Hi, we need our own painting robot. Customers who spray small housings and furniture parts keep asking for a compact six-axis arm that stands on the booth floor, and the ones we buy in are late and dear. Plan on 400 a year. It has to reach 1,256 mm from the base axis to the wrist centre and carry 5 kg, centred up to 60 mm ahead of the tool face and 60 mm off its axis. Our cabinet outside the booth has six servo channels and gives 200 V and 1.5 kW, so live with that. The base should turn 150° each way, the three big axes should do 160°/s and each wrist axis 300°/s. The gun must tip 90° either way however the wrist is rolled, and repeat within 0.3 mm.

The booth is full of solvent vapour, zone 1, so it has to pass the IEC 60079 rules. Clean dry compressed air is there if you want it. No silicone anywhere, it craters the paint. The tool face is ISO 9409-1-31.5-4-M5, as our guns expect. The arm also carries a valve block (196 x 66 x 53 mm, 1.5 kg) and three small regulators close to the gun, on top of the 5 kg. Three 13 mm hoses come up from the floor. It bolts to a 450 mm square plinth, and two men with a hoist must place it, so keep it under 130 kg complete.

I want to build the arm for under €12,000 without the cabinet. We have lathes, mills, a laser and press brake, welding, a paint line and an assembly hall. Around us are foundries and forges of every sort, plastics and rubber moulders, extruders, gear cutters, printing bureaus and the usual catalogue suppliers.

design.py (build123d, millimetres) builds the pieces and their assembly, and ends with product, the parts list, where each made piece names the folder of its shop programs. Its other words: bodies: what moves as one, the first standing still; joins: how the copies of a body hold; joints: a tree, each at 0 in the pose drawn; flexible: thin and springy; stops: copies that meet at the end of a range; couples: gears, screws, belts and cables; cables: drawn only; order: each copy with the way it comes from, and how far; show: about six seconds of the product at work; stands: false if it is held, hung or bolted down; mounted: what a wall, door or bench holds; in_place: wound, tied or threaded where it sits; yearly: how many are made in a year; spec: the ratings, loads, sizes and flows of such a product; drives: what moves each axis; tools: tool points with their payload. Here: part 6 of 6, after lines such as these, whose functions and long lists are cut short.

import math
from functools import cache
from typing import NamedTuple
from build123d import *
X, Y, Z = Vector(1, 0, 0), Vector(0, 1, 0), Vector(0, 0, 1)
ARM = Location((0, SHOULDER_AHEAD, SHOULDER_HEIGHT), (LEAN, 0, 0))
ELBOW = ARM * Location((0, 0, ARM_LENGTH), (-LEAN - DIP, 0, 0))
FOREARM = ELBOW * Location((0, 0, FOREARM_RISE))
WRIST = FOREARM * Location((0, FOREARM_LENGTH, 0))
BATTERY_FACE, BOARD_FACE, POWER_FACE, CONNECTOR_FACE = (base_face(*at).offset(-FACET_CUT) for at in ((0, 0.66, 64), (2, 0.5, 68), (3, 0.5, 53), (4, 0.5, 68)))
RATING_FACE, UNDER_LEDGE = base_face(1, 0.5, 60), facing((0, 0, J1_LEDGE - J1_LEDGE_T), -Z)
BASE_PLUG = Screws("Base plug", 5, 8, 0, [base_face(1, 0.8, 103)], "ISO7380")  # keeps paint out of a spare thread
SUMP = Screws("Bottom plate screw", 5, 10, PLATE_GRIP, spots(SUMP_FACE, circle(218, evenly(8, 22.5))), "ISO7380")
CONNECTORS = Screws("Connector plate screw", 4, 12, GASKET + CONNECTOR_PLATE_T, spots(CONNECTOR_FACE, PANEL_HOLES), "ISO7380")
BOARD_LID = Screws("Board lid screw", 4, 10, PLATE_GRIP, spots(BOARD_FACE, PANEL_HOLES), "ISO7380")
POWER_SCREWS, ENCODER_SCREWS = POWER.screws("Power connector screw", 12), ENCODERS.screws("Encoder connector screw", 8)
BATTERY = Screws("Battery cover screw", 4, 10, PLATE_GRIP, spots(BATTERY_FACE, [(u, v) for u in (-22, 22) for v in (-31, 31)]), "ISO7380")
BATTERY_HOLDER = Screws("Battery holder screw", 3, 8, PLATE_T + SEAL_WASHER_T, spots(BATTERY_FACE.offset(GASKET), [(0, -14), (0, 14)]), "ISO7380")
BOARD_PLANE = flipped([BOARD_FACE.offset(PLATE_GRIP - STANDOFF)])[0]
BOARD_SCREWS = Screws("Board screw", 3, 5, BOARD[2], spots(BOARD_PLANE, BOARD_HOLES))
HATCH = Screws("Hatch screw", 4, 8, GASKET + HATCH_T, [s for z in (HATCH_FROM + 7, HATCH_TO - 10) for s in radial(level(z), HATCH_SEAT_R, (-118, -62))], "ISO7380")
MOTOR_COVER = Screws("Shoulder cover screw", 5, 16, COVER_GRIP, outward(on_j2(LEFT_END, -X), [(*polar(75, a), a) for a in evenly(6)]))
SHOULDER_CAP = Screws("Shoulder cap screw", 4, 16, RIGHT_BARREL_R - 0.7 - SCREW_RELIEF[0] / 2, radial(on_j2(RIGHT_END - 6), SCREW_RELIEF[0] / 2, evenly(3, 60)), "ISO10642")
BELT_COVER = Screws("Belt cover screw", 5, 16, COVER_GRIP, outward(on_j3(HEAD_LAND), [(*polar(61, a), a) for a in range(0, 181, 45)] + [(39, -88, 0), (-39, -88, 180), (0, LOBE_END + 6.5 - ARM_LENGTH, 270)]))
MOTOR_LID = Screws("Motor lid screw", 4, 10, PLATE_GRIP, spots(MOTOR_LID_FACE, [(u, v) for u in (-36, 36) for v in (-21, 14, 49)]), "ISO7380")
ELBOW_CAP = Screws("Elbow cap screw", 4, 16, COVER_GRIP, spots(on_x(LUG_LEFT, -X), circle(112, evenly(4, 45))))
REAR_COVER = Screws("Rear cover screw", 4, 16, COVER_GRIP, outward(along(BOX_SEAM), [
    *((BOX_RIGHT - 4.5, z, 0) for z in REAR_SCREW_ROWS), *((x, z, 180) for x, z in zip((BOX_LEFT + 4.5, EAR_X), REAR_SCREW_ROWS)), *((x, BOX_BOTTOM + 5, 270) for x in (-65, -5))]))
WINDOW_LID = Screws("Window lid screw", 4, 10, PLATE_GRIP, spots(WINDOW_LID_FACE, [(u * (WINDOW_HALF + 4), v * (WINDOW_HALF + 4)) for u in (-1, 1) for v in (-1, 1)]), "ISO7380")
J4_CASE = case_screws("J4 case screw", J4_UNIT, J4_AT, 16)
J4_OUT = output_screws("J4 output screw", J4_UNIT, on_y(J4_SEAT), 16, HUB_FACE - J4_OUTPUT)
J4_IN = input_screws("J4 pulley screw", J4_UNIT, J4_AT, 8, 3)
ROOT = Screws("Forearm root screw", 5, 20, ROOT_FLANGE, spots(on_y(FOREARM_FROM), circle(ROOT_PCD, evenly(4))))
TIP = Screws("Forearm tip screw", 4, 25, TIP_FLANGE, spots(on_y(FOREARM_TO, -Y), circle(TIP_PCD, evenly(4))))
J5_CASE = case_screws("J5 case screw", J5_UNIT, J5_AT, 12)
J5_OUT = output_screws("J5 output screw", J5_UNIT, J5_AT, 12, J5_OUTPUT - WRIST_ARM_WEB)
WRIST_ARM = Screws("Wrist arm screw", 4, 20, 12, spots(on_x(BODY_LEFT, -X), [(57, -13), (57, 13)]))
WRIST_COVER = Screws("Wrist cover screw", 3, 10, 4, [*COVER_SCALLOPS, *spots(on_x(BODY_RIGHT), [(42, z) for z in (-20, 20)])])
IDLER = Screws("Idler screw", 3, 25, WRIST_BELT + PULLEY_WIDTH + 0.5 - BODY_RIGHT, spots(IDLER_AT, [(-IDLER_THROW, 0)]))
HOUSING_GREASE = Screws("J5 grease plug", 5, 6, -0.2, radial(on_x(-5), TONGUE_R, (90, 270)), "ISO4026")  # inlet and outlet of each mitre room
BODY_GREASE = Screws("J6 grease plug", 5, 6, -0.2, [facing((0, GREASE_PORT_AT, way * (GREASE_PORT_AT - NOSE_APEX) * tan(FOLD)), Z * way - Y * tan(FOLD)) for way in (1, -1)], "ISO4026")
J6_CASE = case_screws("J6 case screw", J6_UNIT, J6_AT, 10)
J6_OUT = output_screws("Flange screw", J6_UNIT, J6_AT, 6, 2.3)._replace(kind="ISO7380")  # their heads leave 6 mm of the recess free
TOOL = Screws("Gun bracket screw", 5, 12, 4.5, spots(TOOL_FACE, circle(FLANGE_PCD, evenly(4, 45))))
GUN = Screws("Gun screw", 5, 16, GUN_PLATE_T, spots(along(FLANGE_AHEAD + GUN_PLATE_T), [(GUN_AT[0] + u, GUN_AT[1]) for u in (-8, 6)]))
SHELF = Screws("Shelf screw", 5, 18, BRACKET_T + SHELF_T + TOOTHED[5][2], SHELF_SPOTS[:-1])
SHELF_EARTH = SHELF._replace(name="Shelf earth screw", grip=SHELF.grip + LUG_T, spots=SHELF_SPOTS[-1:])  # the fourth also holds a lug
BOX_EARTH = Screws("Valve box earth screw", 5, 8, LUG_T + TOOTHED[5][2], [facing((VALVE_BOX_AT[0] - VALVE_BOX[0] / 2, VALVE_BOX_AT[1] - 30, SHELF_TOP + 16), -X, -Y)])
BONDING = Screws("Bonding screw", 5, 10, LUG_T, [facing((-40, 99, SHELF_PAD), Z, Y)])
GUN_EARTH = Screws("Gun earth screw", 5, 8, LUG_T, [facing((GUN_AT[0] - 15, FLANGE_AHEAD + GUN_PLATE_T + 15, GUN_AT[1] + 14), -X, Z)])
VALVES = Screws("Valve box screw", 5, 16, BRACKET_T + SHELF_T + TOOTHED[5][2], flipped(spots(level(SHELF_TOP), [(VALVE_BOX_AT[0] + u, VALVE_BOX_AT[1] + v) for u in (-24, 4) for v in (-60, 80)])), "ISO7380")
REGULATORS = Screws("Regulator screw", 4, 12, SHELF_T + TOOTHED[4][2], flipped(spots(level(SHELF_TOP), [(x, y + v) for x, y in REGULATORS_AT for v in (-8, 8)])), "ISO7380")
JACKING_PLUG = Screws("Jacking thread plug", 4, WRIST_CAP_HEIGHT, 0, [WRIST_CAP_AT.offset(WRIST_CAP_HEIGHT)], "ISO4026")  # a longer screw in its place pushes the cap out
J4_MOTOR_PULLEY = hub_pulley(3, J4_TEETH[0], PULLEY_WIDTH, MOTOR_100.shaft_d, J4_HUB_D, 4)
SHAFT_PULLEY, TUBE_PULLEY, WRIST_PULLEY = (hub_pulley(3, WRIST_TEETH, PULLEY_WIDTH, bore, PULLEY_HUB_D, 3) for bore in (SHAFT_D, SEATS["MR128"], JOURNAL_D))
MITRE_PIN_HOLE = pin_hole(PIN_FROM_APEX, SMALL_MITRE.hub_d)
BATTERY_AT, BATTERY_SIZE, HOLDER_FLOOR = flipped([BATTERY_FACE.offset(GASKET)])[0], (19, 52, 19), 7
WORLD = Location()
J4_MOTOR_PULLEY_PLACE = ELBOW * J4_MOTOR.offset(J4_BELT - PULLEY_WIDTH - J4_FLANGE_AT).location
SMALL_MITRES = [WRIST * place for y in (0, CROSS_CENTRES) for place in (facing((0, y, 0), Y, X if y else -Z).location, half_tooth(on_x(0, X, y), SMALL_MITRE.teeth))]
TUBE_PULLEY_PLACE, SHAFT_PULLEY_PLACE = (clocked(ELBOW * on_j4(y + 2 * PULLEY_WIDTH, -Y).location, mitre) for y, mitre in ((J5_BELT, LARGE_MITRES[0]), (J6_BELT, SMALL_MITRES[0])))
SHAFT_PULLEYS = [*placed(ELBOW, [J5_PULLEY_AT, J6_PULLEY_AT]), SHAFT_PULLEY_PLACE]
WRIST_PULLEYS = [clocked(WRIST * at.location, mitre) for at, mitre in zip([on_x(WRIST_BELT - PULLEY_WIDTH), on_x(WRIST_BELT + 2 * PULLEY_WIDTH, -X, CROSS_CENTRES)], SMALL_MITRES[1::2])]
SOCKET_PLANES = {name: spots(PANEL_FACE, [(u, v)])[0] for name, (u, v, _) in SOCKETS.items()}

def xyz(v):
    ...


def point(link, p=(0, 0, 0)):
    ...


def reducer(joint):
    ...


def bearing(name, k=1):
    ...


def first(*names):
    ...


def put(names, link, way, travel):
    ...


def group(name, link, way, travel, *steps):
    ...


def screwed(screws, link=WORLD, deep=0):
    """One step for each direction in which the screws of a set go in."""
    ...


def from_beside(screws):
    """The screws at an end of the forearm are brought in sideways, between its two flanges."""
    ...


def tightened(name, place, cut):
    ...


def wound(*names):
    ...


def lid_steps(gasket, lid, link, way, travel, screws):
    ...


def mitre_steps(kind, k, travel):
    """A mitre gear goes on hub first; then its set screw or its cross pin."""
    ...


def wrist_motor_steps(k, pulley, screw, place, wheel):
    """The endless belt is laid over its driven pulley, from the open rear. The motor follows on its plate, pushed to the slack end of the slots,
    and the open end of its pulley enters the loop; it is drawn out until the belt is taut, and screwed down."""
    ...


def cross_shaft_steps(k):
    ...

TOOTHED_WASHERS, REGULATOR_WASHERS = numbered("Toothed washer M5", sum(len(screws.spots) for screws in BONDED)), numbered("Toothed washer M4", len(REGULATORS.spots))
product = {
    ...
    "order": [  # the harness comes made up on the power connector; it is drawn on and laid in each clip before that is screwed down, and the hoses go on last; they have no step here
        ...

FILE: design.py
        *group("J4 reducer", ELBOW, Y, 55, first(*reducer("J4")), put("J4 pulley", ELBOW, -Y, 12), *screwed(J4_IN, ELBOW)), *screwed(J4_CASE, ELBOW),
        put("Nose seal", ELBOW, Y, 15),
        *group("hub", FOREARM, Y, 20, first("Forearm hub"), put("Hub wear sleeve", FOREARM, -Y, 12), put(["Forearm dowel-1", "Root O-ring"], FOREARM, Y, 15)), *screwed(J4_OUT, FOREARM), put(bearing("Tube", 1), FOREARM, Y, 25),
        put("Forearm", FOREARM, Y, 25), *from_beside(ROOT),
        *group("wrist housing", WRIST, Y, 25, first("Wrist housing"), put(["Forearm dowel-2", "Tip O-ring"], WRIST, -Y, 15), put("Trunnion wear sleeve", WRIST, X, 20)), *from_beside(TIP), *screwed(HOUSING_GREASE, WRIST),
        *group("drive tube", WRIST, Y, 500, first("Drive tube"), put(bearing("Tube", 2), WRIST, Y, 22), *mitre_steps("Large", 1, 15), put(bearing("Shaft", 2), WRIST, Y, 8)),
        *group("tube pulley", ELBOW, -Y, 105, first("Tube pulley"), put(bearing("Shaft", 1), ELBOW, -Y, 8)), tightened("Tube pulley set screw", TUBE_PULLEY_PLACE, TUBE_PULLEY.cuts[0]),
        *group("rear cross shaft", WRIST, -X, 100, *cross_shaft_steps(1)), put("Cross shaft seal-1", WRIST, X, 25),
        *group("drive shaft", WRIST, Y, 525, first("Drive shaft"), put("Small mitre gear-1", WRIST, Y, 20), tightened("Mitre pin-1", SMALL_MITRES[0], MITRE_PIN_HOLE), put("Mitre shim", WRIST, Y, 10),
               put(bearing("Small", 1), WRIST, Y, 10), put("Nose plug", WRIST, Y, 10)),
        put("Shaft pulley-3", ELBOW, -Y, 90), tightened("Shaft pulley set screw-3", SHAFT_PULLEYS[2], SHAFT_PULLEY.cuts[0]),
        *wrist_motor_steps(1, "J4 motor pulley", "J4 set screw", J4_MOTOR_PULLEY_PLACE, J4_MOTOR_PULLEY),
        *(step for k in (1, 2) for step in wrist_motor_steps(k + 1, f"Shaft pulley-{k}", f"Shaft pulley set screw-{k}", SHAFT_PULLEYS[k - 1], SHAFT_PULLEY)),
        *group("J5 reducer", WRIST, -X, 40, first(*reducer("J5")), *mitre_steps("Large", 2, 15)), *screwed(J5_CASE, WRIST),
        *group("wrist body", WRIST, X, 90, first("Wrist body"), *group("front cross shaft", WRIST, -X, 90, *cross_shaft_steps(2)), put(["Wrist dowel", "Sealing cap"], WRIST, -X, 10), put("Trunnion seal", WRIST, -X, 55),
               put("Cross shaft seal-2", WRIST, X, 25), *screwed(BODY_GREASE, WRIST),
               *group("J6 reducer", WRIST, Y, 25, first(*reducer("J6")), *mitre_steps("Small", 3, 12)), *screwed(J6_CASE, WRIST),
               *group("tool flange", WRIST, Y, 10, first("Tool flange"), put("Tool dowel", WRIST, Y, 12)), *screwed(J6_OUT, WRIST)),
        put(bearing("Trunnion"), WRIST, X, 35),
        *group("wrist arm", WRIST, -X, 40, first("Wrist arm"), put("Skirt seal", WRIST, X, 20)), *screwed(J5_OUT, WRIST), *screwed(WRIST_ARM, WRIST), put("Wrist cap", WRIST, -X, 10), *screwed(JACKING_PLUG, WRIST),
        *(step for k in (1, 2) for step in (put(f"Wrist pulley-{k}", WRIST, X, 25), tightened(f"Wrist pulley set screw-{k}", WRIST_PULLEYS[k - 1], WRIST_PULLEY.cuts[0]))),
        wound("Wrist belt"),  # endless: it goes on slack, with the second pulley
        *group("idler", WRIST, X, 25, first("Idler eccentric"), put(bearing("Idler"), WRIST, X, 10)), *screwed(IDLER, WRIST),
        *lid_steps("Wrist gasket", "Wrist cover", WRIST, X, 30, WRIST_COVER),
        *lid_steps("Rear gasket", "Rear cover", ELBOW, -Y, 65, REAR_COVER),
        *lid_steps("Window gasket", "Window lid", ELBOW, -X, 10, WINDOW_LID),
        *lid_steps("Elbow gasket", "Elbow cap", ELBOW, -X, 10, ELBOW_CAP),
        *lid_steps("Belt cover gasket", "Belt cover", ARM, X, 30, BELT_COVER),
        *lid_steps("Motor lid gasket", "Motor lid", ARM, -X, 10, MOTOR_LID),
        *group("shoulder cap", WORLD, X, 25, first("Shoulder cap"), put("Cap O-ring", WORLD, -X, 10)), *screwed(SHOULDER_CAP),
        *lid_steps("Shoulder gasket", "Shoulder cover", WORLD, -X, 100, MOTOR_COVER),
        *lid_steps("Hatch gasket", "Hatch", WORLD, -Y, 20, HATCH),
        put("Connector gasket", WORLD, CONNECTOR_FACE.z_dir, 10),
        *group("connectors", WORLD, CONNECTOR_FACE.z_dir, 20, first("Connector plate"), put(["Encoder connector", "Purge air inlet", "Pressure switch", "Exhaust valve"], WORLD, CONNECTOR_FACE.z_dir, 20), *screwed(ENCODER_SCREWS)),
        *screwed(CONNECTORS),
        put("Battery gasket", WORLD, BATTERY_FACE.z_dir, 10),
        *group("battery", WORLD, BATTERY_FACE.z_dir, 35, first("Battery cover"), put(["Battery holder", "Battery socket-1", "Battery socket-2"], WORLD, BATTERY_AT.z_dir, 10),
               put(["Sealing washer-1", "Sealing washer-2"], WORLD, BATTERY_FACE.z_dir, 10), *screwed(BATTERY_HOLDER), put("Battery pack", WORLD, BATTERY_AT.z_dir, 20)), *screwed(BATTERY),
        put("Connector gasket-2", WORLD, BOARD_FACE.z_dir, 10),
        *group("board", WORLD, BOARD_FACE.z_dir, 25, first("Board lid"), put([f"Standoff-{k}" for k in (1, 2, 3, 4)], WORLD, BOARD_FACE.z_dir, 12), put("Battery board", WORLD, BOARD_PLANE.z_dir, 10), *screwed(BOARD_SCREWS)), *screwed(BOARD_LID),
        *lid_steps("Bottom gasket", "Bottom plate", WORLD, -Z, 12, SUMP),
        put(["Rating plate", "Purge plate", "Approval plate"], WORLD, RATING_FACE.z_dir, 10), *screwed(BASE_PLUG),
        put("Earth lug-2", ELBOW, Z, 10), *screwed(BONDING, ELBOW),
        *group("shelf", ELBOW, Z, 60, first("Valve bracket"), put("Shelf", ELBOW, Z, 10), put(["Valve box", "Regulator-1", "Regulator-2", "Regulator-3"], ELBOW, Z, 10),
               put([*TOOTHED_WASHERS[4:8], *REGULATOR_WASHERS], ELBOW, -Z, 10), *screwed(VALVES, ELBOW), *screwed(REGULATORS, ELBOW)),
        put(TOOTHED_WASHERS[:4], ELBOW, Z, 10), put("Earth lug-4", ELBOW, Z, 10), *screwed(SHELF, ELBOW), *screwed(SHELF_EARTH, ELBOW),
        put(TOOTHED_WASHERS[8], ELBOW, -X, 10), put("Earth lug-5", ELBOW, -X, 10), *screwed(BOX_EARTH, ELBOW),
        *group("gun", WRIST, Y, 15, first("Gun bracket"), put("Spray gun", WRIST, Y, 10), *screwed(GUN, WRIST), put("Earth lug-3", WRIST, -X, 10), *screwed(GUN_EARTH, WRIST)), *screwed(TOOL, WRIST),
        {"put": ["Strap-1"], "in_place": "tied"}],
    "show": [
        {"move": {"J1": -25, "J2": -45, "J3": 30, "J5": -10}, "seconds": 1.4},
        {"move": {"J1": 25, "J4": 25, "J6": -25}, "seconds": 1.2},
        {"move": {"J2": -72, "J3": 62, "J5": 10}, "seconds": 0.7},
        {"move": {"J1": -25, "J4": -25, "J6": 25}, "seconds": 1.2},
        {"move": {"J2": -95, "J3": 100, "J5": 30}, "seconds": 0.7},
        {"move": {"J1": 25, "J4": 25, "J6": -25}, "seconds": 1.2},
        {"move": {"J1": 0, "J2": 0, "J3": 0, "J4": 0, "J5": 0, "J6": 0}, "seconds": 1.6}],
    "spec": {"grams": 110000 + 3500, "volts": 200, "watts": 1500,  # the arm, and the shelf with its valves and the gun
             "flows": [{"of": "air", "bar": 0.1, "in": xyz(SOCKET_PLANES["air"].offset(10).origin), "out": point(ELBOW, (-66, -40, 95)), "bore": 2.5}]},  # purge air, to the motor box; it flows back through the links to the exhaust valve
    "stands": False,
    "mounted": ["Base-1"]}
